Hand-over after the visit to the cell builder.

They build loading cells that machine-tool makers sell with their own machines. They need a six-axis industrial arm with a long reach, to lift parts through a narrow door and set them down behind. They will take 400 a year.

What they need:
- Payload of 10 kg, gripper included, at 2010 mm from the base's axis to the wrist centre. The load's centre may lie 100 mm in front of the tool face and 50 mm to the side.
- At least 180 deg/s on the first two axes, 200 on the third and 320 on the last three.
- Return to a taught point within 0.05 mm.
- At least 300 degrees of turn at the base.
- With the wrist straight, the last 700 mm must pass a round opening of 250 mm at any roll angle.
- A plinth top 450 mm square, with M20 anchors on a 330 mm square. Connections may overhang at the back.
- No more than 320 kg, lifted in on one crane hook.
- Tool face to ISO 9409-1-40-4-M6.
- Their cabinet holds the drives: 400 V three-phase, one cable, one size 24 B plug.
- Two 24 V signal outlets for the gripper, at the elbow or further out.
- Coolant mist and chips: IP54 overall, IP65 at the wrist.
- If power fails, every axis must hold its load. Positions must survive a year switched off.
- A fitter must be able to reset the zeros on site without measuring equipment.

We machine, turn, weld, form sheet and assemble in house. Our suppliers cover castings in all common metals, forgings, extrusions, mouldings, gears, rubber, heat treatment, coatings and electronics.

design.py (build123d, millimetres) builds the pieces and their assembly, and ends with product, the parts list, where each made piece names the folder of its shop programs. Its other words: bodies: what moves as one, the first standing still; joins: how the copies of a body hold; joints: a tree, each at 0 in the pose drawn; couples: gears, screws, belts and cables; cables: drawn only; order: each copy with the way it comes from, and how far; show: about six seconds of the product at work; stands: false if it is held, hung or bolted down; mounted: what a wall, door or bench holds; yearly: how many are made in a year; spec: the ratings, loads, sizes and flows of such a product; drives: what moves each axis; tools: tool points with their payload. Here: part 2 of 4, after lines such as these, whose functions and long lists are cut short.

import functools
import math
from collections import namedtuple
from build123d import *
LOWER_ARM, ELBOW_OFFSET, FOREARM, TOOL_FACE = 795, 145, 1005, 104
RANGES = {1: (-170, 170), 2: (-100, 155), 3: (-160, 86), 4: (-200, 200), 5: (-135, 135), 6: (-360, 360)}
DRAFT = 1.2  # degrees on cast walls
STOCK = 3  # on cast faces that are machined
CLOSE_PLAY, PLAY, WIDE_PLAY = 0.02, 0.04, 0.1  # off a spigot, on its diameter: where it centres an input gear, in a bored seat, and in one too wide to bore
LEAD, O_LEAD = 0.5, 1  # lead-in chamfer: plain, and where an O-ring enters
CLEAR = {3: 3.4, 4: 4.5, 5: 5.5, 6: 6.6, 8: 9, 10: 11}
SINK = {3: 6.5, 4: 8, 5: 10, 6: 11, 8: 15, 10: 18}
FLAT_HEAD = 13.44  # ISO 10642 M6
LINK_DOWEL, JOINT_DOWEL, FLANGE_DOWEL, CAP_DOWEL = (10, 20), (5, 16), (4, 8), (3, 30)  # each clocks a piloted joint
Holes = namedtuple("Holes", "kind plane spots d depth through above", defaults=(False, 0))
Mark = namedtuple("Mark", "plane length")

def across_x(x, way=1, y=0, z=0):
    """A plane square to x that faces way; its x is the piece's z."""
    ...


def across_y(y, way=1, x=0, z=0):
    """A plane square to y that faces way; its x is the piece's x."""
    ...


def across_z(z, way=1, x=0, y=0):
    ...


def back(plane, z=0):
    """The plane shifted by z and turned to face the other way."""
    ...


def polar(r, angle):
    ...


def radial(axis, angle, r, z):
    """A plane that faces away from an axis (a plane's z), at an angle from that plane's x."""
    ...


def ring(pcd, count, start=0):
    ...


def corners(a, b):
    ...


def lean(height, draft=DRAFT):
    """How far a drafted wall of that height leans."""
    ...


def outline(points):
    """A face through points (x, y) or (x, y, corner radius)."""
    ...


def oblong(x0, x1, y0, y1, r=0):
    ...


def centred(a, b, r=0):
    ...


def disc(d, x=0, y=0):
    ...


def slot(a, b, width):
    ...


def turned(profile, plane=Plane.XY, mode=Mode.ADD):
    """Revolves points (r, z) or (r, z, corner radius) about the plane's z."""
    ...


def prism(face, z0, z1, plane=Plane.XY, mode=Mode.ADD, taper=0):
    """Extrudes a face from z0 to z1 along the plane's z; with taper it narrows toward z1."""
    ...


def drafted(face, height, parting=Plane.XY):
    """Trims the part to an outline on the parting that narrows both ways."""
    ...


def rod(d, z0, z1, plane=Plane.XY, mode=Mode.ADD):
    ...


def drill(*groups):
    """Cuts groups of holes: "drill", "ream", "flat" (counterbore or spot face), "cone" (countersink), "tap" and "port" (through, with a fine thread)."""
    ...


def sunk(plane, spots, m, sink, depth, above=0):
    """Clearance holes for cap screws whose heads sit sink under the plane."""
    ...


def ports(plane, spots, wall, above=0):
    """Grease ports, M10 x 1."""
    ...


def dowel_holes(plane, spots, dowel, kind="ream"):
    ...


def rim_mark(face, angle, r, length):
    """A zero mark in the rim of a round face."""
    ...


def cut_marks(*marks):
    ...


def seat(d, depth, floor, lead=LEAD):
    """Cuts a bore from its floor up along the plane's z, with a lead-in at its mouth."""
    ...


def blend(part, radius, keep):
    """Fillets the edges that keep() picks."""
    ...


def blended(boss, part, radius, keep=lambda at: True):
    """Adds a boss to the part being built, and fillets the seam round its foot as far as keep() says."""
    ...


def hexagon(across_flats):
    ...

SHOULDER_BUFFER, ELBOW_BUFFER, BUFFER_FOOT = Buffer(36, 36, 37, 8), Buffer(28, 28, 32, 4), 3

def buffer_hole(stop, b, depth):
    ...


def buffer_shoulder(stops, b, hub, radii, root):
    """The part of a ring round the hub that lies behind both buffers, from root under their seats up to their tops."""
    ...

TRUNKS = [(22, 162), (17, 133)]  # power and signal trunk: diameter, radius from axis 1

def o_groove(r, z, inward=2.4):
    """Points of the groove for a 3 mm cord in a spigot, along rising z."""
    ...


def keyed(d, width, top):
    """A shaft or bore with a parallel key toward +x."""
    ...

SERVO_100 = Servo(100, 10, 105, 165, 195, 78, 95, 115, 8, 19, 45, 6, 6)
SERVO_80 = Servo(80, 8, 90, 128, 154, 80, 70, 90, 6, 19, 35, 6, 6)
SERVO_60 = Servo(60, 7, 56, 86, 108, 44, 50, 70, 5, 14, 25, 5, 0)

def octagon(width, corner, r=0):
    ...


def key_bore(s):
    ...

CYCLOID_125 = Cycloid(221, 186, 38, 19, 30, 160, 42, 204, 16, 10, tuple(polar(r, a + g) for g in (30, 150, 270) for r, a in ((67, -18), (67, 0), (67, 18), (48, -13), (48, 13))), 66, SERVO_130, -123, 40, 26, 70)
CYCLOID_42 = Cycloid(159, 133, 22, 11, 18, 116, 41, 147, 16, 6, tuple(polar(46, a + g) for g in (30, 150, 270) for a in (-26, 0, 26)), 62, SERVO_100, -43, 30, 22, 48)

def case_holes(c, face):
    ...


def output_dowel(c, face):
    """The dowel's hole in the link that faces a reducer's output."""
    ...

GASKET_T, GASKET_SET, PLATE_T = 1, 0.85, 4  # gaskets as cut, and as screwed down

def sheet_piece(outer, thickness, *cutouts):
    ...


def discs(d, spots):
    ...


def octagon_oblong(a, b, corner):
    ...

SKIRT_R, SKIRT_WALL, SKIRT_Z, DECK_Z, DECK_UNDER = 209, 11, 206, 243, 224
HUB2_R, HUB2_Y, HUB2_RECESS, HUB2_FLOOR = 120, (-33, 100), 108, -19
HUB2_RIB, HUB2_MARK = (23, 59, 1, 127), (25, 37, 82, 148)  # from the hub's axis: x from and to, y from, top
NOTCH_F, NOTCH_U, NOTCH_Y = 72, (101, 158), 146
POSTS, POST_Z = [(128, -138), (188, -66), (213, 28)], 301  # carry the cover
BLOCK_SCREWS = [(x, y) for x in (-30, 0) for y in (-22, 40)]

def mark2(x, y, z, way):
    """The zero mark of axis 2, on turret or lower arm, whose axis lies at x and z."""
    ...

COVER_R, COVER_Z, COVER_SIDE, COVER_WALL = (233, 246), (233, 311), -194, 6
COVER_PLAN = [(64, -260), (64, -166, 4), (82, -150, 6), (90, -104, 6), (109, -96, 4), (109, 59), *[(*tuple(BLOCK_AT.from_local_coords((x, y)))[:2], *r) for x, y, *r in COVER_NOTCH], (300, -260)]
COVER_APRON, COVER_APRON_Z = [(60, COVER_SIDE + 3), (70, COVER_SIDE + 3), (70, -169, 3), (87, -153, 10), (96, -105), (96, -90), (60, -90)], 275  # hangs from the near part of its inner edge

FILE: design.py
COVER_HOLES = [Holes("drill", across_z(COVER_Z[1]), POSTS, CLEAR[6], COVER_Z[1] - POST_Z, True), Holes("cone", across_z(COVER_Z[1]), POSTS, FLAT_HEAD, 0)]


def cover_body(inset, under):
    low, top = COVER_Z
    with BuildPart(mode=Mode.PRIVATE) as p:
        turned([(0, low - under), (COVER_R[0] - inset, low - under, 0 if inset else 10), (COVER_R[1] - inset * 1.2, top - inset, 2), (0, top - inset)])
        prism(oblong(-300, 300, COVER_SIDE + inset, 300), top + 1, low - 5, mode=Mode.INTERSECT, taper=DRAFT)
        blend(p.part, 2, lambda e: e.bounding_box().max.Y < COVER_SIDE + inset + 3)
    return p.part


def cover_casting():
    with BuildPart() as p:
        add(cover_body(0, 0))
        add(cover_body(COVER_WALL, 1), mode=Mode.SUBTRACT)
        prism(outline(COVER_APRON), COVER_Z[1] - 1, COVER_APRON_Z)
        for x, y in POSTS:
            prism(disc(24, x, y), COVER_Z[1] - 1, POST_Z, taper=4)
        prism(outline(COVER_PLAN), 200, 320, mode=Mode.INTERSECT)
        prism(oblong(-10, 104, -260, 260), 200, DECK_Z + 2, mode=Mode.SUBTRACT)
    return p.part


def make_turret_cover():
    with BuildPart() as p:
        add(cover_casting())
        drill(*COVER_HOLES)
    return p.part


# ---------------------------------------------------------------- Harness fittings
CONDUIT_D = 34.5  # corrugated conduit NW 29: 34.5 outside, 29 inside; it is drawn smooth
BULKHEAD_SCREWS, BULKHEAD_HOLE, BULKHEAD_NOSE, BULKHEAD_TAIL = corners(19, 19), 36, 32, 16


@functools.cache
def make_bulkhead():
    """Flanged conduit fitting. It grips the harness's leads; their plugs pass its hole in the wall one after another."""
    with BuildPart() as p:
        prism(oblong(-24, 24, -24, 24, 4), 0, 4)
        turned([(0, -BULKHEAD_TAIL), (17.5, -BULKHEAD_TAIL), (17.5, 4), (19, 4), (19, 12), (21, 12), (21, BULKHEAD_NOSE - 2), (19, BULKHEAD_NOSE), (0, BULKHEAD_NOSE)])
        drill(Holes("drill", across_z(4), BULKHEAD_SCREWS, CLEAR[4], 4, True))
    return p.part


BLOCK_SIZE, BLOCK_H, BLOCK_LID, BLOCK_WALL = (100, 150), 72, 8, 4
BLOCK_PLATE = 38  # of the top, this much is a fixed gland plate; the lid carries nothing
BLOCK_LID_SCREWS, BLOCK_LID_SINK = [(x, y + BLOCK_PLATE / 2) for x, y in corners(43, 49)], 4.5
BLOCK_FRAME = (10, 44, -53, 57), 44  # the size 24 B frame, 110 x 34, and its height with the plugs on
MOTOR_LEAD_D, EARTH_D = (12, 7), 4  # power and encoder lead of motors 1 and 2
GLAND_SIZES = {22: (36, 36), 17: (29, 30), 12: (24, 26), 7: (15, 20), 4: (15, 20)}  # by cable: across flats and length of glands M32, M25, M20 and M12
BLOCK_FITTING = across_y(BLOCK_SIZE[1] / 2, z=35)
# Where each cable enters the plug block, and its diameter
GLANDS = {
    "power trunk": (across_y(-BLOCK_SIZE[1] / 2, -1, x=18, z=35), TRUNKS[0][0]),
    "signal trunk": (across_y(-BLOCK_SIZE[1] / 2, -1, x=-24, z=23), TRUNKS[1][0]),
    "power 1": (across_z(BLOCK_H + BLOCK_LID, x=16, y=-54), MOTOR_LEAD_D[0]),
    "power 2": (across_z(BLOCK_H + BLOCK_LID, x=-16, y=-54), MOTOR_LEAD_D[0]),
    "encoder 1": (across_z(BLOCK_H + BLOCK_LID, x=40, y=-64), MOTOR_LEAD_D[1]),
    "encoder 2": (across_z(BLOCK_H + BLOCK_LID, x=-40, y=-64), MOTOR_LEAD_D[1]),
    "earth": (across_y(BLOCK_SIZE[1] / 2, x=-35, z=14), EARTH_D),
}


def make_plug_block():
    """Sealed junction box. The cores inside it are left off"""
    (a, b), w, (frame, high) = BLOCK_SIZE, BLOCK_WALL, BLOCK_FRAME
    with BuildPart() as p:
        prism(centred(a, b, 6), 0, BLOCK_H)
        prism(oblong(w - a / 2, a / 2 - w, w - b / 2, b / 2 - 2 * w, 3), w, BLOCK_H, mode=Mode.SUBTRACT)
        prism(oblong(-a / 2, a / 2, -b / 2, BLOCK_PLATE - b / 2 - 0.5, 6), BLOCK_H, BLOCK_H + BLOCK_LID)
        prism(oblong(w / 2 - a / 2, a / 2 - w / 2, BLOCK_PLATE - b / 2 - w, BLOCK_PLATE - b / 2 + w), BLOCK_H - w, BLOCK_H)
        for x, y in BLOCK_LID_SCREWS:
            prism(disc(11, x, y), BLOCK_H - 20, BLOCK_H)
        prism(oblong(*frame, 2), w, w + high)
        for plane, d in GLANDS.values():
            flats, length = GLAND_SIZES[d]
            rod(0.8 * flats, 0, length / 2, plane)
            prism(hexagon(flats), 0, 0.2 * length, plane)
            prism(hexagon(flats), 0.4 * length, 0.75 * length, plane)
            turned([(0, length / 2), (0.48 * flats, length / 2), (0.48 * flats, length, 0.2 * length), (0, length)], plane)
        drill(Holes("drill", across_z(w), BLOCK_SCREWS, CLEAR[5], w, True), Holes("flat", across_z(BLOCK_H), BLOCK_LID_SCREWS, 4, 12),
              Holes("drill", BLOCK_FITTING, [(0, 0)], BULKHEAD_HOLE, 2 * w, True), Holes("drill", BLOCK_FITTING, BULKHEAD_SCREWS, 4, 2 * w, True))
    return p.part


def make_plug_block_lid():
    a, b = BLOCK_SIZE
    with BuildPart() as p:
        prism(oblong(-a / 2, a / 2, BLOCK_PLATE - b / 2, b / 2, 6), 0, BLOCK_LID)
        blend(p.part, 1.5, lambda e: e.bounding_box().min.Z > BLOCK_LID - 0.1)
        drill(*sunk(across_z(BLOCK_LID), BLOCK_LID_SCREWS, 4, BLOCK_LID_SINK, BLOCK_LID))
    return p.part


CLIP_SIZE, CLIP_EYE, CLIP_EAR, CLIP_SCREWS = (70, 24), 22, 8, [(-28, 0), (28, 0)]
CLIP_RIB = (32, 2)  # bore and width; it sits in a groove of the conduit, which can then not slip


def clip_cuts(eye):
    """The conduit runs along y."""
    r, (bore, wide), half = CONDUIT_D / 2, CLIP_RIB, CLIP_SIZE[1] / 2
    side = [(bore / 2, wide / 2), (r, wide / 2), (r, half - 2), (r + 1, half), (0, half)]
    turned([*[(x, -y) for x, y in side[::-1]], *side], across_y(0, z=eye), Mode.SUBTRACT)
    drill(Holes("drill", across_z(CLIP_EYE), CLIP_SCREWS, CLEAR[6], CLIP_EYE, True))


@functools.cache
def make_conduit_clip():
    with BuildPart() as p:
        prism(centred(*CLIP_SIZE, 5), 0, CLIP_EYE)
        clip_cuts(CLIP_EYE)
    return p.part


@functools.cache
def make_clip_cap():
    half = CLIP_SIZE[1] / 2
    with BuildPart() as p:
        prism(centred(*CLIP_SIZE, 5), 0, CLIP_EAR)
        prism((disc(2 * CLIP_EYE) & oblong(-CLIP_EYE, CLIP_EYE, 0, CLIP_EYE)).face(), -half, half, Plane.XZ)
        clip_cuts(0)
    return p.part


# ---------------------------------------------------------------- Lower arm: axis 2 at the origin, axis 3 up along z
ARM_HUB_R, ARM_HALF, ARM_FLARE, ARM_WALL = 112, 74, 11, 10
ARM_INNER, ARM_PARTING, ARM_CHAMFER = 121, 131, 7
ARM_CROWN = [(-125, 146), (-40, 153), (20, 176), (65, 203), (115, 227), (170, 241), (230, 242), (300, 237), (400, 232), (510, 226), (615, 219), (680, 207), (735, 195), (795, 183), (885, 169)]  # along the arm, y
HUB_FACES = (HUB2_Y[1] + 1.5, 78)
OUTPUT2, OUTPUT3 = across_y(70 + CYCLOID_125.face, -1), across_y(58 + CYCLOID_42.face, -1, z=LOWER_ARM)
WEB_Y = (134, 121)
CORE_HOLES, CORE_HOLE_D, PLUG_DEPTH = (229, 566), 52, 10.5
PLUG_BOSS_R, PLUG_BOSS_Y = (33, 31), (ARM_INNER + 2, ARM_INNER + 15)  # behind each plug; hardly thicker than the wall that feeds it
STOP_SIDE, STOP_BLOCK_Y = ((30, 672), (17.5, 731)), 84  # a flank of the block that the elbow's buffers meet
STOP_BLOCK = [(*STOP_SIDE[0], 4), STOP_SIDE[1], (-STOP_SIDE[1][0], STOP_SIDE[1][1]), (-STOP_SIDE[0][0], STOP_SIDE[0][1], 4)]
STOP_PLINTH, HUB3_BLEND = (2, 110), 12  # the step round the block's foot: how far it stands out, and its y
NOTCH_WALL = 20  # behind the stop faces of axis 2
MARK3_HALF, MARK3_R, MARK3_Y = 11, (88, 104), 78.5  # the lugs that mark the zero of axis 3, on the block and on the elbow
ARM_MARKS = [mark2(0, HUB_FACES[0] + 1, 0, -1), Mark(Plane((0, MARK3_Y, LOWER_ARM - MARK3_R[1] + 1.5), x_dir=(0, 0, -1), z_dir=(0, -1, 0)), 5)]
ARM_DOWELS = [output_dowel(CYCLOID_125, OUTPUT2), output_dowel(CYCLOID_42, OUTPUT3)]
CLIPS, CLIP_PAD = [across_y(240, z=290), across_y(233, z=440)], (76, 30)  # the conduit's clamps stand on two pads of the crown
CLIP_HOLES = [Holes("tap", clip, CLIP_SCREWS, 6, 14, True) for clip in CLIPS]
ARM_PORTS = [ports(across_y(WEB_Y[0]), [(-18, 0), (18, 0)], 19), ports(across_y(WEB_Y[1], z=LOWER_ARM), [(-16, 0), (16, 0)], 19)]
ARM_HOLES = [
    *sunk(across_y(WEB_Y[0]), CYCLOID_125.pattern, 10, 1.5, 22),
    *sunk(across_y(WEB_Y[1], z=LOWER_ARM), CYCLOID_42.pattern, 10, 1.5, 22),
    *CLIP_HOLES,
]
SIDE = across_y(0, -1)  # x across the arm, y along it, z toward the motors


def arm_plan(inset=0):
    big, small = ARM_HUB_R - inset, ARM_HALF - inset
    x, u = polar(big, ARM_FLARE)
    waist = u + (x - small) / math.tan(math.radians(ARM_FLARE))
    with BuildSketch(mode=Mode.PRIVATE) as sketch:
        with BuildLine():
            ThreePointArc((-x, u), (0, -big), (x, u))
            FilletPolyline((x, u), (small, waist), (small, LOWER_ARM), radius=1000 + inset)
            ThreePointArc((small, LOWER_ARM), (0, LOWER_ARM + small), (-small, LOWER_ARM))
            FilletPolyline((-small, LOWER_ARM), (-small, waist), (-x, u), radius=1000 + inset)
        make_face()
    return sketch.face()


def arm_crown(inset=0):
    """All that lies beyond the arm's curved outer face."""
    points = [(-150, y - inset, u) for u, y in ARM_CROWN]
    rim = [points[-1], (-150, 300, points[-1][2]), (-150, 300, points[0][2]), points[0]]
    return Solid.extrude(Face(Wire([Edge.make_spline(points), *(Edge.make_line(a, b) for a, b in zip(rim, rim[1:]))])), (300, 0, 0))


def elbow_hub():
    """It flares into the arm's inner face, and is flush with its sides."""
    r, face, toe = ARM_HALF, HUB_FACES[1], ARM_HALF + HUB3_BLEND + 0.5
    with BuildPart(mode=Mode.PRIVATE) as p:
        turned([(0, face - STOCK), (r - lean(ARM_PARTING - face), face - STOCK), (r, ARM_INNER, HUB3_BLEND), (toe, ARM_INNER), (toe + 10, ARM_PARTING - 0.2), (0, ARM_PARTING - 0.2)], across_y(0, z=LOWER_ARM))
        prism(arm_plan(0.3), -ARM_PARTING, STOCK + 1 - face, SIDE, Mode.INTERSECT, 1.5)
    return p.part


@functools.cache
def arm_skin():
    with BuildPart() as p:
        prism(arm_plan(), -ARM_PARTING, -260, SIDE, taper=DRAFT)
        add(arm_crown(), mode=Mode.SUBTRACT)
        blend(p.part, 6, lambda e: e.bounding_box().min.Y > ARM_PARTING + 5)
        prism(arm_plan(), -ARM_PARTING, -ARM_INNER, SIDE, taper=math.degrees(math.atan(ARM_CHAMFER / (ARM_PARTING - ARM_INNER))))
        blended(prism(Face(outline(STOP_BLOCK).outer_wire().offset_2d(STOP_PLINTH[0])), -ARM_INNER - 1, -STOP_PLINTH[1], SIDE, Mode.PRIVATE, 2), p, 5)
        r, face = ARM_HUB_R - 0.3, HUB_FACES[0]
        turned([(0, face - STOCK), (r - lean(ARM_PARTING - face), face - STOCK), (r, ARM_PARTING - 0.2), (0, ARM_PARTING - 0.2)], across_y(0))
        add(elbow_hub())
        prism(outline(STOP_BLOCK), -ARM_INNER - 1, -STOP_BLOCK_Y, SIDE, taper=2)
        prism(oblong(-MARK3_HALF, MARK3_HALF, *(LOWER_ARM - r for r in MARK3_R[::-1]), 2), -STOP_BLOCK_Y - 1, -MARK3_Y, SIDE, taper=2)
        prism(oblong(*HUB2_MARK[:2], ARM_HUB_R - 12, HUB2_MARK[3], 2), -ARM_INNER - 1, -HUB_FACES[0] - 1, SIDE, taper=DRAFT)
        for clip in CLIPS:
            prism(centred(*CLIP_PAD, 7), -8, STOCK, clip, taper=3)
        for output, r in ((OUTPUT2, 29), (OUTPUT3, 26)):
            turned([(0, -3), (r, -3), (r + 2, 30), (0, 30)], output, Mode.SUBTRACT)
    return p.part


def stop_notch(side):
    return oblong(side * NOTCH_F, side * 112, *NOTCH_U, 6.5)


@functools.cache
def arm_room(prints=0):
    """The hollow and both hub pockets."""
    with BuildPart() as p:
        prism(arm_plan(ARM_WALL + 1.5), -ARM_PARTING, -260, SIDE)
        prism(oblong(-70, 70, 60, LOWER_ARM - 20), -100, -300, SIDE, Mode.INTERSECT)
        add(arm_crown(ARM_WALL), mode=Mode.SUBTRACT)
        for side in (1, -1):
            prism(oblong(side * (NOTCH_F - NOTCH_WALL), side * 100, NOTCH_U[0] - 12, NOTCH_U[1] + 12, 10), -100, -NOTCH_Y - 14, SIDE, Mode.SUBTRACT)
        prism(disc(2 * ARM_HUB_R - 34), -WEB_Y[0], -250 - prints, SIDE, taper=-1.5)
        prism(disc(2 * ARM_HALF - 30, 0, LOWER_ARM), -WEB_Y[1], -250 - prints, SIDE, taper=-1)
        for u in CORE_HOLES:
            prism(disc(CORE_HOLE_D - 2 * STOCK, 0, u), -150, prints - ARM_INNER + 1, SIDE, taper=2)
    return p.part


@functools.cache
def arm_casting():
    with BuildPart() as p:
        add(arm_skin())
        add(arm_room(), mode=Mode.SUBTRACT)
        for u in CORE_HOLES:
            turned([*zip(PLUG_BOSS_R, PLUG_BOSS_Y), *((CORE_HOLE_D / 2 - STOCK, y) for y in PLUG_BOSS_Y[::-1])], across_y(0, z=u))
    return p.part


def make_lower_arm():
    with BuildPart() as p:
        add(arm_casting())
        for output, face, c, r in zip((OUTPUT2, OUTPUT3), HUB_FACES, (CYCLOID_125, CYCLOID_42), (ARM_HUB_R, ARM_HALF)):
            depth = output.origin.Y - face
            rod(2 * r + 2, depth, depth + 5, output, Mode.SUBTRACT)
            seat(c.output, depth, output)
        for side in (1, -1):
            prism(stop_notch(side), -100, -NOTCH_Y, SIDE, Mode.SUBTRACT)
        for u in CORE_HOLES:
            seat(CORE_HOLE_D, PLUG_DEPTH, across_y(ARM_INNER + PLUG_DEPTH, -1, z=u))
        for clip in CLIPS:
            prism(centred(*CLIP_PAD), 0, 2 * STOCK, clip, Mode.SUBTRACT)
        drill(*ARM_HOLES, *ARM_DOWELS, *ARM_PORTS)
        cut_marks(*ARM_MARKS)
    return p.part


def turned_piece(profile, *holes):
    with BuildPart() as p:
        turned(profile)
        drill(*holes)
    return p.part


@functools.cache
def make_core_plug():
    """DIN 443 cup, 0.2 over its bore; driven down to the shoulder, its thin rim gives."""
    r = CORE_HOLE_D / 2 + 0.1
    return turned_piece([(0, 0), (r, 0, 2.5), (r, 10), (r - 1.5, 10), (r - 1.5, 1.5, 1), (0, 1.5)])


# ---------------------------------------------------------------- Elbow housing: axis 3 at the origin, axis 4 along -x above it
HUB3_R, HUB3_Y, HUB3_RECESS, HUB3_FLOOR = 93, (0, 76), 85, 18
REDUCER3 = across_y(58)
AXIS4 = across_x(0, -1, z=ELBOW_OFFSET)  # its z counts forward from axis 3
NOSE_BACK, NOSE_FACE, NOSE_R = 119, 188, (99, 76.5)
NECK_SIDE = [(84, -38), (104, 12, 150), (134, 56, 80), (171, 72), (171, 120), (120, 120), (120, 108), (110, 98), (-20, 98, 4), (-20, 40)]  # forward, up
# Sections of the neck: how far forward, y of the motor's side at each height, y of the arm's side
NECK_LEVELS, NECK_SECTIONS = (-40, 12, 60, 125), [(175, (13, -9, -33, -56), 40), (121, (13, -12, -55, -97), 73), (84, (13, -8, -36, -50), 75), (-45, (13, -8, -36, -50), 75)]
MODULE, PINION_TEETH, GEAR_TEETH = 1.5, 28, 70
PINION_Y = -MODULE * (PINION_TEETH + GEAR_TEETH) / 2
PINION_AXIS = across_x(0, -1, y=PINION_Y, z=ELBOW_OFFSET)
PINION_BOSS, PINION_CAP_R, PINION_BEARING, ADAPTER_PILOT = (39, 102, 156), 32, (30, 47, 9), 52
CARRIER_SEAT, GEAR_ROOM, BOX_SEAT = (124, 159), (114, 128), 116  # diameter and floor
NOSE_SCREWS, NOSE_DOWEL = [polar(69, a) for a in (-124, -48, 48, 124)], [polar(69, 0)]
ADAPTER_SCREWS = ring(63, 4)
ELBOW_BOX_SCREWS = [(-4, -40), (24, 15), (44, -26), (54, 12)]
STOP3_RADII, STOP3_ROOT, OVERRUN3 = (83, 112), 10.5, (1.5, 0.2)  # folding down, the buffer takes hold before the wrist nears the turret


def stop3(side):
    """The seat of the buffer that the block's front (1) or rear (-1) flank meets."""
    (x0, u0), (x1, u1) = STOP_SIDE
    angle, slope, r = RANGES[3][side > 0] + side * OVERRUN3[side > 0], (x0 - x1) / (u1 - u0), sum(STOP3_RADII) / 2 - 3
    half = x1 + slope * (r + u1 - LOWER_ARM) - 0.6  # less the block's draft at the buffer's top
    return Plane(Rot(0, angle, 0) * Plane((-side * half, HUB3_Y[1], -r), x_dir=(-side, 0, slope), z_dir=(0, 1, 0)).location)


STOP3 = [stop3(1), stop3(-1)]
MARK4_R = 79.5
ELBOW_MARKS = [rim_mark(across_y(HUB3_Y[1]), 90, MARK3_R[1] - 1.5, 14), rim_mark(AXIS4.offset(NOSE_FACE), -90, MARK4_R, 10)]
NOSE_DOWEL_HOLE = dowel_holes(AXIS4.offset(NOSE_FACE), NOSE_DOWEL, JOINT_DOWEL)
FILL4 = [radial(AXIS4, angle, 92, 141) for angle in (-62, 59)]  # grease in, and out on the far side
HUB3_PORTS = ports(across_y(HUB3_FLOOR, -1), [(10, -59), (59, 8)], 17)
HUB3_SINKS = HUB3_PORTS._replace(kind="cone", d=12)
ELBOW_HOLES = [
    case_holes(CYCLOID_42, REDUCER3),
    Holes("tap", back(REDUCER3, CYCLOID_42.motor), ring(SERVO_100.pcd, 4, 45), 8, 12),
    *[buffer_hole(stop, ELBOW_BUFFER, 6.5) for stop in STOP3],
    Holes("drill", AXIS4.offset(NOSE_FACE), NOSE_SCREWS, CLEAR[8], NOSE_FACE - NOSE_BACK + 3, True),
    Holes("tap", back(PINION_AXIS, PINION_BOSS[1]), ADAPTER_SCREWS, 5, 12),
]
ELBOW_BOX_HOLES = Holes("tap", back(AXIS4, BOX_SEAT), ELBOW_BOX_SCREWS, 5, 7)
NOSE_SINKS = Holes("flat", back(AXIS4, BOX_SEAT), [(u, -y) for u, y in NOSE_SCREWS], SINK[8], 11.5, above=20)
FILL4_HOLES = [ports(plane, [(0, 0)], 36, 5) for plane in FILL4]
FILL4_SINKS = [Holes("cone", plane, [(0, 0)], 16, 0, above=5) for plane in FILL4]


def box_pad(grow=0):
    return (oblong(-14 - grow, 68 + grow, -66 - grow, 30 + grow, 12 + grow) + disc(46 + 2 * grow)).face()


def neck_section(forward, near, far):
    side = [Vector(-forward, y, z) for y, z in zip(near, NECK_LEVELS)]
    rim = [side[-1], Vector(-forward, far, NECK_LEVELS[-1]), Vector(-forward, far, NECK_LEVELS[0]), side[0]]
    return Wire([Edge.make_spline(side, parameters=NECK_LEVELS), *(Edge.make_line(a, b) for a, b in zip(rim, rim[1:]))])


def motor3_pad():
    return octagon(SERVO_100.frame + 2, 6, 5)


def elbow_ledge():
    return oblong(0, ELBOW_BUFFER.thick + 3, -ELBOW_BUFFER.wide / 2, ELBOW_BUFFER.wide / 2, 3)


def elbow_shoulder():
    return buffer_shoulder(STOP3, ELBOW_BUFFER, across_y(0), STOP3_RADII, STOP3_ROOT)


@functools.cache
def elbow_casting():
    c, (boss_r, boss_back, boss_front) = CYCLOID_42, PINION_BOSS
    with BuildPart() as neck:
        add(Solid.make_loft([neck_section(*s) for s in NECK_SECTIONS], ruled=True))
        prism(outline([(-f, *rest) for f, *rest in NECK_SIDE]), 120, -80, Plane.XZ, Mode.INTERSECT)
    with BuildPart() as nose:
        turned([(0, NOSE_BACK), (NOSE_R[0] + 1, NOSE_BACK, 4), (NOSE_R[1] - 1, NOSE_FACE + STOCK), (0, NOSE_FACE + STOCK)], AXIS4)
        blended(turned([(0, NOSE_BACK - 8), (PINION_CAP_R, NOSE_BACK - 8), (PINION_CAP_R - 1, boss_front, 2), (0, boss_front)], PINION_AXIS, Mode.PRIVATE), nose, 3)
    with BuildPart() as p:
        turned([(0, HUB3_Y[0]), (HUB3_R, HUB3_Y[0], 2), (HUB3_R + 0.5, HUB3_Y[1] + STOCK), (0, HUB3_Y[1] + STOCK)], across_y(0))
        add(neck.part)
        add(nose.part)
        turned([(0, boss_back - STOCK), (boss_r, boss_back - STOCK), (boss_r, NOSE_BACK + 3, 2), (0, NOSE_BACK + 3)], PINION_AXIS)
        prism(box_pad(), -5, STOCK, back(AXIS4, BOX_SEAT))
        prism(oblong(-10, 10, -82, -70, 2), 172, NOSE_FACE + STOCK, AXIS4)  # zero mark of axis 4
        prism(oblong(-MARK3_HALF, MARK3_HALF, -MARK3_R[1], -MARK3_R[0], 2), -52, -HUB3_Y[1] - STOCK, SIDE)  # zero mark of axis 3
        add(elbow_shoulder())
        for stop in STOP3:
            prism(elbow_ledge(), -STOP3_ROOT, STOCK, stop)
        # rooms of motor 3, reducer 3 and the gears of axis 4
        turned([(0, HUB3_FLOOR), (HUB3_RECESS - 1, HUB3_FLOOR, 3), (HUB3_RECESS + 1, -70), (0, -70)], across_y(0), Mode.SUBTRACT)
        prism(motor3_pad(), c.motor + 4, c.motor - STOCK, REDUCER3)
        turned([(0, -60), (17, -60), (17, -c.depth - 2), (c.spigot / 2 - 1 - STOCK, -c.depth - 2), (c.spigot / 2 - STOCK, STOCK), (c.rim / 2 - 2, STOCK), (c.rim / 2 - 2, 30), (0, 30)], REDUCER3, Mode.SUBTRACT)
        turned([(0, 100), (14, 100), (14, GEAR_ROOM[1] + STOCK), (GEAR_ROOM[0] / 2 - STOCK, GEAR_ROOM[1] + STOCK), (GEAR_ROOM[0] / 2 - 1, 200), (0, 200)], AXIS4, Mode.SUBTRACT)
    return p.part


def make_elbow_housing():
    c = CYCLOID_42
    with BuildPart() as p:
        add(elbow_casting())
        add(rod(240, HUB3_Y[1], HUB3_Y[1] + 5, across_y(0), Mode.PRIVATE) - elbow_shoulder(), mode=Mode.SUBTRACT)
        rod(c.rim + 2, 0, 30, REDUCER3, Mode.SUBTRACT)
        seat(c.spigot, c.depth + 2, REDUCER3.offset(-c.depth - 2), O_LEAD)
        motor = back(REDUCER3, c.motor)
        rod(142, 0, 5, motor, Mode.SUBTRACT)
        seat(SERVO_100.spigot, 5, motor.offset(-5))
        seat(47, 10, motor.offset(-15))
        rod(38, -25, 0, motor, Mode.SUBTRACT)
        rod(180, NOSE_FACE, NOSE_FACE + 5, AXIS4, Mode.SUBTRACT)
        seat(CARRIER_SEAT[0], NOSE_FACE - CARRIER_SEAT[1], AXIS4.offset(CARRIER_SEAT[1]), O_LEAD)
        rod(GEAR_ROOM[0], GEAR_ROOM[1], NOSE_FACE, AXIS4, Mode.SUBTRACT)
        seat(42, 7, AXIS4.offset(GEAR_ROOM[1] - 7))
        rod(35, 100, 130, AXIS4, Mode.SUBTRACT)
        prism(box_pad(2), 0, 5, back(AXIS4, BOX_SEAT), Mode.SUBTRACT)
        rod(2 * PINION_BOSS[0] + 2, 0, 5, back(PINION_AXIS, PINION_BOSS[1]), Mode.SUBTRACT)
        seat(ADAPTER_PILOT, 4, back(PINION_AXIS, PINION_BOSS[1] + 4))
        seat(PINION_BEARING[1], 45, back(PINION_AXIS, PINION_BOSS[1] + 49))
        drill(*ELBOW_HOLES, NOSE_DOWEL_HOLE, ELBOW_BOX_HOLES, NOSE_SINKS, HUB3_PORTS, HUB3_SINKS, *FILL4_HOLES, *FILL4_SINKS)
        cut_marks(*ELBOW_MARKS)
    return p.part


# ---------------------------------------------------------------- Elbow box: its seat at z = 0, x up, z backward
EBOX, EBOX_L, EBOX_SIZE, EBOX_WALL = back(AXIS4, BOX_SEAT), 168, (-32, 76, -70, 32), 5
EBOX_SCREWS = [(-25, -63), (69, -63), (69, 25), (-25, 25)]
EBOX_BULKHEAD = across_y(-71, -1, x=23, z=38)
EBOX_HOLES = [
    Holes("drill", across_z(8), ELBOW_BOX_SCREWS, CLEAR[5], 8, True),
    Holes("flat", across_z(8), ELBOW_BOX_SCREWS, 13, 1.5, above=1),
    Holes("tap", across_z(EBOX_L), EBOX_SCREWS, 4, 11),
    Holes("tap", EBOX_BULKHEAD, BULKHEAD_SCREWS, 4, 9, True),
]
EBOX_EARTH = across_z(9.5, x=54, y=-46)

EBOX_EARTH_HOLES = [Holes("tap", EBOX_EARTH, [(0, 0)], 5, 9.5, True), Holes("flat", EBOX_EARTH, [(0, 0)], 13, 0, above=3)]
USER_FACE, USER_SPOTS = across_x(EBOX_SIZE[1] - 2.5, y=8), [(72, 0), (128, 0)]
USER_HOLES = [Holes("flat", USER_FACE, USER_SPOTS, 24, 0, above=3), Holes("port", USER_FACE, USER_SPOTS, 16, 8.5, True)]
LID_SOCKETS = [(24, -8), (24, -34), (50, -8), (50, -34)]  # power and encoder lead of motor 3, then of motor 4
LEAD_D, WRIST_BRANCH_D, USER_LEAD_D = {3: (8, 6), 4: (7, 6)}, 7, 5
# The wrist's leads are gripped and plugged on axis 4, so that they twist over their whole length and rub nowhere
WRIST_BLOCK, WRIST_BLOCK_SCREWS, WRIST_BLOCK_FOOT, WRIST_BLOCK_HALF = across_z(78), [(-21, -16), (-21, 16)], 5, 15
WRIST_BLOCK_H, WRIST_BLOCK_PLUGS = 26, [(-3, -10), (-3, 10)]
# Every lead of the harness ends in a keyed plug: on the back of a socket, or on the wrist's block
PLUG_D, PLUG_L, PLUG_THREAD, USER_TAIL = 16, 26, (12, 7), -9
WRIST_BLOCK_HOLES = Holes("tap", WRIST_BLOCK, WRIST_BLOCK_SCREWS, 4, 9)
WRIST_BLOCK_RIBS = [[(-28, -23), (-14, -23, 6), (-14, -9, 7), (-28, -9)], [(-28, 9), (-14, 9, 7), (-14, 28), (-28, 28, 6)]]


def ebox_outline(inset=0):
    x0, x1, y0, y1 = EBOX_SIZE
    return oblong(x0 + inset, x1 - inset, y0 + inset, y1 - inset, 9 - inset)


def elbow_box_casting():
    with BuildPart() as p:
        prism(ebox_outline(), EBOX_L + STOCK, -STOCK, taper=1)
        prism(oblong(-6, 52, EBOX_BULKHEAD.origin.Y - 5.2, -60, 4), EBOX_L + STOCK, 10, taper=DRAFT)
        prism(ebox_outline(EBOX_WALL), EBOX_L + STOCK, 8, mode=Mode.SUBTRACT, taper=1)
        prism(oblong(65, 72.5, -5, 23, 2), 7, 143)
        prism(disc(12), -2, 2, EBOX_EARTH, taper=3)
        for x, y in EBOX_SCREWS:
            prism(disc(11, x, y), EBOX_L + STOCK, 7, taper=1)
        for rib in WRIST_BLOCK_RIBS:
            prism(outline(rib), 7, WRIST_BLOCK.origin.Z, taper=1)
    return p.part


def make_elbow_box():
    with BuildPart() as p:
        add(elbow_box_casting())
        prism(ebox_outline(-8), 0, -5, mode=Mode.SUBTRACT)
        prism(ebox_outline(-8), EBOX_L, EBOX_L + 5, mode=Mode.SUBTRACT)
        prism(oblong(-50, 50, -45, 35), 0, 10, EBOX_BULKHEAD, Mode.SUBTRACT)
        rod(BULKHEAD_HOLE, 0, -11, EBOX_BULKHEAD, Mode.SUBTRACT)
        rod(38, -1, 9, mode=Mode.SUBTRACT)
        drill(*EBOX_HOLES, *EBOX_EARTH_HOLES, *USER_HOLES, WRIST_BLOCK_HOLES)
    return p.part


def plug_seat(z):
    """Points of the threaded hollow in a socket's back."""
    d, deep = PLUG_THREAD
    return [(0, z + deep), (d / 2, z + deep), (d / 2, z)]


@functools.cache
def make_inner_plug():
    """Its face bears on z = 0, and its lead leaves along +z."""
    r, (d, deep) = PLUG_D / 2, PLUG_THREAD
    return turned_piece([(0, 1 - deep), (d / 2 - LEAD, 1 - deep), (d / 2, 1 + LEAD - deep), (d / 2, 0), (r, 0), (r, 10), (r - 1, 10), (r - 1, PLUG_L - 6), (r - 3, PLUG_L), (0, PLUG_L)])


def make_user_socket():
    """Round feed-through socket for the tool's signals, with its dust cap."""
    return turned_piece([*plug_seat(USER_TAIL), (8, USER_TAIL), (8, 0), (11, 0), (11, 5), (9, 5), (9, 9), (10.5, 9), (10.5, 30, 2), (0, 30)])


def make_wrist_plug_block():
    half = WRIST_BLOCK_HALF
    with BuildPart() as p:
        prism(oblong(-25, half, -20, 20, 3), 0, WRIST_BLOCK_FOOT)
        prism(oblong(-half, half, -20, 20, 3), 0, WRIST_BLOCK_H)
        drill(Holes("drill", across_z(WRIST_BLOCK_FOOT), WRIST_BLOCK_SCREWS, CLEAR[4], WRIST_BLOCK_FOOT, True), Holes("flat", across_z(WRIST_BLOCK_H), WRIST_BLOCK_PLUGS, *PLUG_THREAD))
    return p.part


LID_T, LID_SOCKET_Z = 4, (-9, 26)
LID_TAPS = Holes("port", across_z(LID_T), LID_SOCKETS, 16, LID_T, True)


@functools.cache
def make_lid_socket():
    """Keyed feed-through socket, with the plug of the motor's lead on it."""
    tail, top = LID_SOCKET_Z
    return turned_piece([*plug_seat(tail), (8, tail), (8, 0), (10.5, 0), (10.5, 4), (8, 4), (8, 6), (10, 6), (10, 17), (7.5, 18), (7, top), (0, top)])


def make_lid_gasket():
    x0, x1, y0, y1 = EBOX_SIZE
    window = Pos((x0 + x1) / 2, (y0 + y1) / 2) * octagon_oblong((x1 - x0) / 2 - 6, (y1 - y0) / 2 - 6, 11)
    return sheet_piece(ebox_outline(), GASKET_T, window, *discs(CLEAR[4], EBOX_SCREWS))


def lid_blank():
    return sheet_piece(ebox_outline(), LID_T, *discs(CLEAR[4], EBOX_SCREWS))


def make_elbow_lid():
    with BuildPart() as p:
        add(lid_blank())
        drill(LID_TAPS)
    return p.part


def make_grommet(d, hole, wall):
    r = hole / 2
    return turned_piece([(d / 2, -1.5), (r + 0.8, -1.5), (r + 1.2, 0), (r, 0), (r, wall), (r + 2.5, wall), (r + 2.5, wall + 2), (d / 2, wall + 2)])


# ---------------------------------------------------------------- Drive of axis 4; z counts forward from axis 3
MOTOR4_Z = 76
ADAPTER_HOLES = [
    Holes("tap", across_z(MOTOR4_Z, -1), ring(SERVO_80.pcd, 4, 45), 6, 14),
    *sunk(across_z(MOTOR4_Z + 4, -1), ADAPTER_SCREWS, 5, 7, PINION_BOSS[1] - MOTOR4_Z - 4, 4),
]
ADAPTER_BORE, ADAPTER_SPIGOT = PINION_BEARING[1] + 0.5, 3


def adapter_outline():
    return oblong(-40, 40, -40, 40, 2)


def make_motor_adapter():
    top = PINION_BOSS[1]
    with BuildPart() as p:
        prism(adapter_outline(), MOTOR4_Z, top)
        rod(ADAPTER_PILOT - CLOSE_PLAY, top, top + ADAPTER_SPIGOT)
        rod(ADAPTER_BORE, MOTOR4_Z, top + 5, mode=Mode.SUBTRACT)
        seat(SERVO_80.spigot, 4, across_z(MOTOR4_Z + 4, -1))
        drill(*ADAPTER_HOLES)
    return p.part


BACKLASH = 0.1


def tooth_flank(module, teeth, steps=4):
    """(radius, half angle in degrees) from root to tip of a 20 degree involute tooth."""
    pitch = module * teeth / 2
    base, root = pitch * math.cos(math.radians(20)), pitch - 1.25 * module
    involute = lambda r: math.tan(math.acos(base / r)) - math.acos(base / r)
    start = max(base, pitch - 0.9 * module)
    radii = [start + (pitch + module - start) * k / (steps - 1) for k in range(steps)]
    flank = [(r, math.degrees((math.pi * module / 2 - BACKLASH) / 2 / pitch + involute(pitch) - involute(r))) for r in radii]
    return [(root, flank[0][1] + math.degrees(0.22 * module / root)), *flank]


def spur_outline(teeth):
    flank, edges = tooth_flank(MODULE, teeth), []
    for k in range(teeth):
        a, pitch = k * 360 / teeth, 360 / teeth
        rise, fall = [polar(r, a - h) for r, h in flank], [polar(r, a + h) for r, h in flank[::-1]]
        edges += [Edge.make_spline([Vector(p) for p in rise]), Edge.make_three_point_arc(rise[-1], polar(flank[-1][0], a), fall[0]), Edge.make_spline([Vector(p) for p in fall]),
                  Edge.make_three_point_arc(fall[-1], polar(flank[0][0], a + pitch / 2), polar(flank[0][0], a + pitch - flank[0][1]))]
    return Face(Wire(edges))


# A ball bearing carries the pinion next to its teeth. Both gears are finish-hobbed in tempered steel, so that no quench warps their flanks
PINION_HUB, PINION_COLLAR, PINION_Z = (PINION_BEARING[0] + 0.015, MOTOR4_Z + 6), (34, 127), (131, 149)  # the hub is m5
PINION_SET = radial(Plane.XY, 180, PINION_HUB[0] / 2, 97)
PINION_TAP = Holes("tap", PINION_SET, [(0, 0)], 5, 7, True)


def make_pinion():
    with BuildPart() as p:
        (hub, rear), (collar, start) = PINION_HUB, PINION_COLLAR
        turned([(0, rear), (hub / 2 - LEAD, rear), (hub / 2, rear + LEAD), (hub / 2, start), (collar / 2, start), (collar / 2, PINION_Z[0]), (0, PINION_Z[0])])
        prism(spur_outline(PINION_TEETH), *PINION_Z)
        prism(key_bore(SERVO_80), PINION_HUB[1], PINION_Z[1], mode=Mode.SUBTRACT)
        drill(PINION_TAP)
    return p.part


GEAR_Z, HOLLOW_SHAFT, GEAR_SCREWS = (134, 148), (50, 34, 144), ring(42, 6)
GEAR_BORE = [(17.5, 139), (25.5, 139), (25.5, GEAR_Z[0])], [(HOLLOW_SHAFT[0] / 2 + LEAD, GEAR_Z[1]), (HOLLOW_SHAFT[0] / 2, GEAR_Z[1] - LEAD), (HOLLOW_SHAFT[0] / 2, HOLLOW_SHAFT[2]), (17.5, HOLLOW_SHAFT[2])]
GEAR_HOLES = Holes("drill", across_z(139, -1), GEAR_SCREWS, CLEAR[3], 5, True)


def make_gear():
    with BuildPart() as p:
        prism(spur_outline(GEAR_TEETH), *GEAR_Z)
        turned([*GEAR_BORE[0], (0, GEAR_Z[0]), (0, GEAR_Z[1]), *GEAR_BORE[1]], mode=Mode.SUBTRACT)
        drill(GEAR_HOLES)
    return p.part


# Hollow strain wave unit, size 32
WAVE4_CASE, WAVE4_RIM, WAVE4_Z = (115, 168), 142, (200, 221)
WAVE4_CASE_SCREWS, WAVE4_RIM_SCREWS, TUBE_SCREWS = ring(100, 12, 15), ring(130, 12, 15), ring(64, 4, 45)
WAVE4_GROOVE, WAVE4_DOWEL = 186, [polar(65, 0)]


def make_wave4_case():
    d, z = WAVE4_CASE
    r = (d - PLAY) / 2
    return turned_piece([(25.05, z), (r - LEAD, z), (r, z + LEAD), *o_groove(r, WAVE4_GROOVE), (r, 199.5), (50, 199.5), (50, 206), (54, 206), (54, 212), (25.05, 212), (25.05, 190.1), (41, 190.1), (41, 177.9), (25.05, 177.9)],
                        Holes("flat", across_z(z, -1), WAVE4_CASE_SCREWS, 5, 11))


def make_wave4_output():
    r, (rear, front) = (WAVE4_RIM - PLAY) / 2, WAVE4_Z
    return turned_piece([(50.05, rear), (r, rear), (r, front - LEAD), (r - LEAD, front), (16.1, front), (16.1, 212.1), (54.05, 212.1), (54.05, 205.9), (50.05, 205.9)],
                        Holes("drill", across_z(rear, -1), WAVE4_RIM_SCREWS, CLEAR[5], 21, True), Holes("flat", across_z(rear, -1), WAVE4_RIM_SCREWS, 9.5, 6), Holes("flat", across_z(front), TUBE_SCREWS, 3, 7),
                        dowel_holes(across_z(front), WAVE4_DOWEL, JOINT_DOWEL, "flat"))


def make_wave4_input():
    d, bore, z = HOLLOW_SHAFT
    r = d / 2 - 0.01
    return turned_piece([(bore / 2, z), (r, z), (r, 178), (40.9, 178), (40.9, 190), (r, 190), (r, 211.5), (bore / 2, 211.5)], Holes("flat", across_z(z, -1), GEAR_SCREWS, 3, 9))


CARRIER_R, CARRIER_GROOVE = (CARRIER_SEAT[0] - WIDE_PLAY) / 2, 164.2
CARRIER_OUT = [(CARRIER_R - 1, 160), (CARRIER_R, 160.6), *o_groove(CARRIER_R, CARRIER_GROOVE), (CARRIER_R, NOSE_FACE), (75.5, NOSE_FACE), (75.5, 197), (74.5, 198)]
CARRIER_IN = [(WAVE4_CASE[0] / 2 + O_LEAD, 198), (WAVE4_CASE[0] / 2, 198 - O_LEAD), (WAVE4_CASE[0] / 2, WAVE4_CASE[1]), (35, WAVE4_CASE[1]), (35, 160)]
CARRIER_HOLES = [Holes("drill", across_z(160, -1), WAVE4_CASE_SCREWS, CLEAR[5], 8, True), Holes("tap", across_z(198), NOSE_SCREWS, 8, 10, True),
                 Holes("ream", across_z(198), NOSE_DOWEL, JOINT_DOWEL[0], 10, True)]


def make_reducer_carrier():
    return turned_piece(CARRIER_OUT + CARRIER_IN, *CARRIER_HOLES)


TUBE_OUT = [(15, 104), (16, 106), (16, WAVE4_Z[1]), (37, WAVE4_Z[1]), (37, WAVE4_Z[1] + 4)]
TUBE_IN = [(13.5, WAVE4_Z[1] + 4), (12.5, WAVE4_Z[1] + 3), (12.5, 105), (13.5, 104)]
TUBE_HOLES = Holes("drill", across_z(WAVE4_Z[1] + 4), TUBE_SCREWS, CLEAR[3], 4, True)


def make_cable_tube():
    return turned_piece(TUBE_OUT + TUBE_IN, TUBE_HOLES)


@functools.cache
def make_tube_bush():
    """Flanged plastic bush in each mouth of the cable tube"""
    r = TUBE_IN[1][0] + 0.02
    return turned_piece([(10.5, -15), (r - LEAD, -15), (r, LEAD - 15), (r, 0), (15, 0), (15, 2), (10.5, 2, 1.8)])


# ---------------------------------------------------------------- Forearm: along z, which counts forward from axis 3; x is up
FOREARM_Z, FOREARM_WALL = (199, 700), 6
FOREARM_SKIN = [(74.5, 213), (74, 214), (74, 247, 30), (52, 335, 120), (43.2, 664, 45), (54.5, 691, 3)]  # radius, place, blend
# The wrist's screws bear on a flange inside the tip. A long straight driver reaches them from the root, before reducer 4 goes in
TIP_FLANGE, TIP_PILOT, TIP_ROOM, TIP_BACK_FACE = 688, 48, 75, (76, 6)  # the back face: its diameter, and the width of its cutter
FORK_SCREWS, FORK_DOWEL = ring(61, 8, 22.5), [polar(46, 0)]
CLAMP_BOSSES, CLAMP_BOSS, CLAMP_BOSS_TOP = (405, 574), (15, 35), 66
FOREARM_DOWELS = [dowel_holes(across_z(WAVE4_Z[1], -1), WAVE4_DOWEL, JOINT_DOWEL), dowel_holes(across_z(FOREARM_Z[1]), FORK_DOWEL, JOINT_DOWEL)]
FOREARM_HOLES = [
    Holes("tap", across_z(WAVE4_Z[1], -1), WAVE4_RIM_SCREWS, 5, 12),
    Holes("drill", across_z(FOREARM_Z[1]), FORK_SCREWS, CLEAR[6], FOREARM_Z[1] - TIP_FLANGE, True),
    *FOREARM_DOWELS,
]
FOREARM_MARK = rim_mark(across_z(FOREARM_Z[0], -1), 90, MARK4_R, 14)
CLAMP_HOLES = Holes("tap", across_x(CLAMP_BOSS_TOP), [(z, y) for z in CLAMP_BOSSES for y in (-10, 10)], 4, 8)


def forearm_room(prints=0):
    (a, b), w, hole = FOREARM_Z, FOREARM_WALL, TIP_PILOT / 2 - STOCK
    return turned([(0, a - 5 - prints), (54, a - 5 - prints), (54, 243, 6), (62, 262, 8), (52 - w, 335, 120), (TIP_ROOM / 2, 650), (TIP_ROOM / 2, TIP_FLANGE - STOCK, 2),
                   (hole, TIP_FLANGE - STOCK), (hole, b + 8 + prints), (0, b + 8 + prints)], mode=Mode.PRIVATE)


def clamp_boss():
    wide, long = CLAMP_BOSS
    with BuildPart(mode=Mode.PRIVATE) as p:
        for way in (1, -1):
            prism(oblong(36, CLAMP_BOSS_TOP, -wide / 2, wide / 2), 0, way * long / 2, Plane.XZ, taper=DRAFT)
        blend(p.part, 6, lambda e: abs((e @ 0.5).Y) > long / 2 - 0.1 and e.length > wide + 1)
        blend(p.part, 2, lambda e: e.bounding_box().min.X > CLAMP_BOSS_TOP - 1 and abs(e.bounding_box().size.Y) + abs((e @ 0.5).Y) > 0.1)
    return p.part


def forearm_skin():
    a, b = FOREARM_Z
    with BuildPart() as p:
        turned([(0, a - 5), (FOREARM_SKIN[0][0], a - 5), *FOREARM_SKIN, (54.5, b + 8), (0, b + 8)])
        for z in CLAMP_BOSSES:
            add(Pos(0, 0, z) * clamp_boss())
        prism(oblong(-9, 9, a - 5, 222, 2), 70, 81, Plane.XZ, taper=2)  # zero mark
        drafted(oblong(-90, 90, a - STOCK - 0.5, b + STOCK + 0.5), 90, Plane.XZ)
    return p.part


def make_forearm():
    a, b = FOREARM_Z
    with BuildPart() as p:
        add(forearm_skin())
        add(forearm_room(), mode=Mode.SUBTRACT)
        rod(180, a, a - 5, mode=Mode.SUBTRACT)
        seat(WAVE4_RIM, WAVE4_Z[1] - a, across_z(WAVE4_Z[1], -1))
        rod(120, b, b + 10, mode=Mode.SUBTRACT)
        seat(TIP_PILOT, b - TIP_FLANGE + STOCK, across_z(TIP_FLANGE - STOCK))
        rod(TIP_BACK_FACE[0], TIP_FLANGE, TIP_FLANGE - TIP_BACK_FACE[1], mode=Mode.SUBTRACT)
        drill(*FOREARM_HOLES, CLAMP_HOLES)
        cut_marks(FOREARM_MARK)
    return p.part


# ---------------------------------------------------------------- Wrist fork: axis 5 along y at the origin, the forearm toward +x
FORK_R, FORK_HALF, FORK_GAP, FORK_WEB, PLATE_Y = 58, 74, 61, 69, 60
FORK_REAR = [(180, FORK_R, 30), (227, 45, 9)]
COLLAR_X, COLLAR_R, SCOOP_R = FOREARM - FOREARM_Z[1], 54.5, 50
MOTOR5_X, MOTOR6_X = 190, 127.5
ARM_BORE, ARM_GROOVE, ARM_SCREWS = 72, 64.5, ring(82, 8)
COVER_SCREWS = [(-52, 0), *[(x, z) for x in (0, 88, 172) for z in (-52, 52)]]
PLATE_SCREWS = corners(11, 39.5)
COLLAR_FACE, COLLAR_WALL, COLLAR_SPIGOT = across_x(COLLAR_X), 20, (TIP_PILOT - PLAY, 4)


def fork_holes(side):
    x = MOTOR5_X if side > 0 else MOTOR6_X
    return [Holes("tap", across_y(side * FORK_HALF, side), COVER_SCREWS, 4, 8), Holes("tap", across_y(side * FORK_WEB, side), ARM_SCREWS, 4, 9.5, True),
            Holes("tap", across_y(side * PLATE_Y, side, x=x), PLATE_SCREWS, 4, 10, True)]


COLLAR_HOLES = [Holes("tap", COLLAR_FACE, FORK_SCREWS, 6, 13.5), dowel_holes(COLLAR_FACE, FORK_DOWEL, JOINT_DOWEL)]
MARK5_ANGLE, MARK5_R = -112.5, 56.5
FORK_MARK = rim_mark(across_y(FORK_HALF), MARK5_ANGLE, MARK5_R, FORK_HALF - FORK_GAP + 1)
MARK_PAD = across_z(-62, -1, x=200)
MARK_HOLES = Holes("tap", MARK_PAD, [(0, -15), (0, 15)], 4, 4)


def wrist_outline(inset=0):
    (x0, z0, r0), (x1, z1, r1) = FORK_REAR
    r = FORK_R - inset
    upper = [(x0 - 0.13 * inset, r, r0 - inset), (x1 - inset, z1 - 0.77 * inset, max(r1 - inset, 2))]
    return (outline([(0, -r), *[(x, -z, c) for x, z, c in upper], *upper[::-1], (0, r)]) + disc(2 * r)).face()


def belt_room(front=True):
    """The pocket under each cover: whole, or only the deeper part that takes the motor plates."""
    rear = outline([(92 * (not front), -46, 6.5 * (not front)), (207, -46, 6.5), (221.5, -33, 6.5), (221.5, 33, 6.5), (207, 46, 6.5), (92 * (not front), 46, 6.5 * (not front))])
    return (rear + disc(92)).face() if front else rear


def scoops(r, mode):
    for side in (1, -1):
        rod(2 * r, 0, 200, Plane((0, 0, 0), x_dir=(0, 1, 0), z_dir=(1, 0, side)), mode)


@functools.cache
def fork_room(prints=0):
    """The motors' room, with its windows and the way into the collar."""
    with BuildPart() as p:
        prism(outline([(94, -51, 5), (184, -51), (221, -41, 4), (221, 41, 4), (184, 51), (94, 51, 5)]), -50, 50, Plane.XZ)
        prism(oblong(95.5, 221, -32, 32, 3), -FORK_HALF - 6 - prints, FORK_HALF + 6 + prints, Plane.XZ)
        prism(oblong(200, 222.3, -32, 32, 3), 0, -PLATE_Y - 1, Plane.XZ)  # motor 5 slides into this to tension its belt
        scoops(SCOOP_R + 3.5, Mode.SUBTRACT)
        turned([(0, 190), (45, 190), (45, COLLAR_X - 40), (38, COLLAR_X - COLLAR_WALL, 4), (20, COLLAR_X - COLLAR_WALL), (20, COLLAR_X + 10 + prints), (0, COLLAR_X + 10 + prints)], across_x(0))
    return p.part


@functools.cache
def fork_skin():
    with BuildPart() as p:
        prism(wrist_outline(), -FORK_HALF - 5, FORK_HALF + 5, Plane.XZ)
        drafted(oblong(-80, FORK_REAR[-1][0] - 0.05, -FORK_HALF - STOCK - 0.7, FORK_HALF + STOCK + 0.7), 70)
        blended(rod(2 * COLLAR_R, 180, COLLAR_X + 10, across_x(0), Mode.PRIVATE), p, 10)
        drafted(oblong(-80, COLLAR_X + COLLAR_SPIGOT[1] + STOCK, -90, 90), 70)
        blended(prism(slot((0, -15), (0, 15), 18), -12, 0, MARK_PAD, Mode.PRIVATE, 4), p, 3)
        for way in (1, -1):
            prism(oblong(-90, 60, -FORK_GAP, FORK_GAP, 5), 0, 70 * way, mode=Mode.SUBTRACT, taper=-1)
        scoops(SCOOP_R, Mode.SUBTRACT)
        blend(p.part, 4, lambda e: e.geom_type == GeomType.ELLIPSE and abs(abs((e @ 0.5).Z) - FORK_R) < 0.01)
    return p.part


def make_wrist_fork():
    with BuildPart() as p:
        add(fork_skin())
        add(fork_room(), mode=Mode.SUBTRACT)
        r, high = COLLAR_SPIGOT[0] / 2, COLLAR_SPIGOT[1]
        turned([(60, 0), (r, 0), (r, high - LEAD), (r - LEAD, high), (0, high), (0, 12), (60, 12)], COLLAR_FACE, Mode.SUBTRACT)
        for side in (1, -1):
            prism(oblong(-70, 240, -70, 70), 0, 10, across_y(side * FORK_HALF, side), Mode.SUBTRACT)
            prism(belt_room(), 0, 10, across_y(side * FORK_WEB, side), Mode.SUBTRACT)
            prism(belt_room(False), 0, 20, across_y(side * PLATE_Y, side), Mode.SUBTRACT)
            seat(ARM_BORE, FORK_WEB - FORK_GAP + 1, across_y(side * (FORK_GAP - 1), side), O_LEAD)
            drill(*fork_holes(side))
        drill(*COLLAR_HOLES, MARK_HOLES)
        cut_marks(FORK_MARK)
    return p.part


# The cover stands on z = 0
WRIST_COVER_H, WRIST_COVER_WALL, WRIST_COVER_SEAT = 15.5, 3.5, 5
WRIST_COVER_HOLES = [Holes("drill", across_z(WRIST_COVER_H), COVER_SCREWS, CLEAR[4], WRIST_COVER_H, True), Holes("flat", across_z(WRIST_COVER_H), COVER_SCREWS, 7.5, WRIST_COVER_H - WRIST_COVER_SEAT)]


def wrist_cover_casting():
    with BuildPart() as p:
        prism(wrist_outline(), -2, WRIST_COVER_H, taper=4)
        blend(p.part, 7, lambda e: e.bounding_box().min.Z > WRIST_COVER_H - 0.1)
        prism(slot((0, 0), (MOTOR5_X - 21, 0), 93), -2, WRIST_COVER_H - WRIST_COVER_WALL, mode=Mode.SUBTRACT, taper=3)
        blend(p.part, 2.5, lambda e: abs(e.bounding_box().min.Z + WRIST_COVER_WALL - WRIST_COVER_H) < 0.01 and e.bounding_box().size.Z < 0.01)
    return p.part


@functools.cache
def make_wrist_cover():
    with BuildPart() as p:
        add(wrist_cover_casting())
        prism(oblong(-70, 240, -70, 70), 0, -5, mode=Mode.SUBTRACT)
        drill(*WRIST_COVER_HOLES)
    return p.part


@functools.cache
def make_wrist_gasket():
    return sheet_piece(wrist_outline(), GASKET_T, belt_room(), *discs(CLEAR[4], COVER_SCREWS))


MOTOR_PLATE_T = 5
MOTOR_PLATE_TAPS = Holes("tap", across_z(MOTOR_PLATE_T), ring(SERVO_60.pcd, 4, 45), SERVO_60.screw, MOTOR_PLATE_T, True)


def motor_plate_blank():
    """Its slots let the belt be tensioned."""
    edge = outline([(x * sx, y * sy, 3) for sx, sy, order in ((1, 1, 1), (-1, 1, -1), (-1, -1, 1), (1, -1, -1)) for x, y in [(30, 30), (17, 45)][::order]])
    slots = [slot((x - 1, y), (x + 1, y), CLEAR[4]) for x, y in PLATE_SCREWS]
    return sheet_piece(edge, MOTOR_PLATE_T, disc(SERVO_60.spigot + 0.3), *slots)


@functools.cache
def make_motor_plate():
    with BuildPart() as p:
        add(motor_plate_blank())
        drill(MOTOR_PLATE_TAPS)
    return p.part


WRIST_LEADS, WRIST_LEAD_D, BUNG = corners(4, 4), 5, across_x(COLLAR_X - COLLAR_WALL)


def make_wrist_grommet():
    """Split grommet that grips the four leads and shuts the wrist off from the forearm."""
    return turned_piece([(0, -3), (23, -3), (23, 0), (20.4, 0), (20.4, 12), (19, 14), (0, 14)], Holes("drill", across_z(14), WRIST_LEADS, WRIST_LEAD_D, 17, True))


# ---------------------------------------------------------------- Belts, HTD 5M by 9
BELT_Y, BELT_W, PULLEY_TEETH = 75.5, 9, (22, 24)
PULLEY_SET_Z = BELT_Y + BELT_W / 2
# Pulleys and mitre gears are driven by keys DIN 6885 A, and set screws only hold them along their shafts
SHAFT_D, SHAFT_END, KEY_W, KEY_L, KEY_FLOOR = 10, 85, 3, 10, 3.2
GEAR_KEY, PULLEY_KEY = (across_x(KEY_FLOOR, z=z) for z in (22, 78.5))


def hub_bore():
    return keyed(SHAFT_D, KEY_W, KEY_FLOOR + KEY_W + 0.2)


def key_outline(play=0):
    return slot(((KEY_W - KEY_L) / 2, 0), ((KEY_L - KEY_W) / 2, 0), KEY_W - play)


@functools.cache
def make_shaft_key():
    return sheet_piece(key_outline(CLOSE_PLAY), KEY_W)


def pulley_r(teeth):
    return teeth * 5 / math.pi / 2 - 0.57


@functools.cache
def make_pulley(teeth, on_motor):
    """z counts from the wrist's middle plane. Only the motor's pulley has flanges, so the belt slips on over the other."""
    r = pulley_r(teeth)
    with BuildPart() as p:
        rod(2 * r, BELT_Y - 1, BELT_Y + BELT_W + 1)
        drill(Holes("drill", across_z(90), ring(2 * r - 1.2, teeth, 180 / teeth), 3.1, 20, True))
        if on_motor:
            rod(2 * r + 6, BELT_Y - 1, BELT_Y - 0.2)
            rod(2 * r + 6, BELT_Y + BELT_W + 0.2, BELT_Y + BELT_W + 1)
        rod(*((24, PLATE_Y + 6) if on_motor else (15, 72)), BELT_Y)
        prism(key_bore(SERVO_60) if on_motor else hub_bore(), 60, 90, mode=Mode.SUBTRACT)
        rod(4, 0, 30, radial(Plane.XY, 180, 0, PULLEY_SET_Z), Mode.SUBTRACT)
    return p.part


def make_belt(teeth, span):
    """Round the driven pulley at the origin and the motor's pulley at x = span; its teeth are left off"""
    def round_both(extra):
        a, b = pulley_r(teeth) + extra, pulley_r(PULLEY_TEETH[0]) + extra
        turn = math.degrees(math.acos((a - b) / span))
        (ax, ay), (bx, by) = polar(a, turn), polar(b, turn)
        return Face(Wire([Edge.make_three_point_arc((ax, ay), (-a, 0), (ax, -ay)), Edge.make_line((ax, -ay), (span + bx, -by)),
                          Edge.make_three_point_arc((span + bx, -by), (span + b, 0), (span + bx, by)), Edge.make_line((span + bx, by), (ax, ay))]))

    with BuildPart() as p:
        prism(round_both(1.8), BELT_Y, BELT_Y + BELT_W)
        prism(round_both(0.02), BELT_Y, BELT_Y + BELT_W, mode=Mode.SUBTRACT)
    return p.part


# ---------------------------------------------------------------- Tilt housing: axis 5 along y, axis 6 along -x
BARREL_R, BARREL_HALF, TILT_NECK_R, TILT_NECK = 57, 59.5, 48, 60
AXIS6, NEAR, FAR = across_x(0, -1), across_y(0, -1), across_y(0)
WAVE5_OUTPUT, WAVE5_SCREWS, WAVE5_DOWELS, WAVE5_O_RING = (50, 36), ring(32, 6), ring(32, 2, 90), (41, 2)
TRUNNION_BORE, TRUNNION_FLANGE, TRUNNION_SCREWS = 48, (70, 49), ring(59, 6, 30)
NOSE_RING_SEAT, WAVE6_SCREWS, TOOL_SCREWS = (64, 52), ring(84, 12, 15), ring(62, 16)
TILT_DOWELS = Holes("ream", FAR.offset(WAVE5_OUTPUT[1]), WAVE5_DOWELS, JOINT_DOWEL[0], 9, True)
TILT_PORTS = [ports(radial(FAR, angle, BARREL_R, 0), [(0, 0)], BARREL_R - 22) for angle in (-75, 15)]  # of the mitre gears' room
TILT_SINKS = [g._replace(kind="cone", d=14) for g in TILT_PORTS]
TILT_MARK = rim_mark(FAR.offset(BARREL_HALF), MARK5_ANGLE, MARK5_R, 8)
# The seal cap bears the zero mark of axis 6. One dowel clocks cap, reducer and nose ring on the housing
MARK6_ANGLE, CAP_DOWEL_Z = 56.25, 66.5
CAP_DOWEL_AT = [polar(42, MARK6_ANGLE)]
CAP_DOWEL_HOLE = dowel_holes(AXIS6.offset(CAP_DOWEL_Z), CAP_DOWEL_AT, CAP_DOWEL)
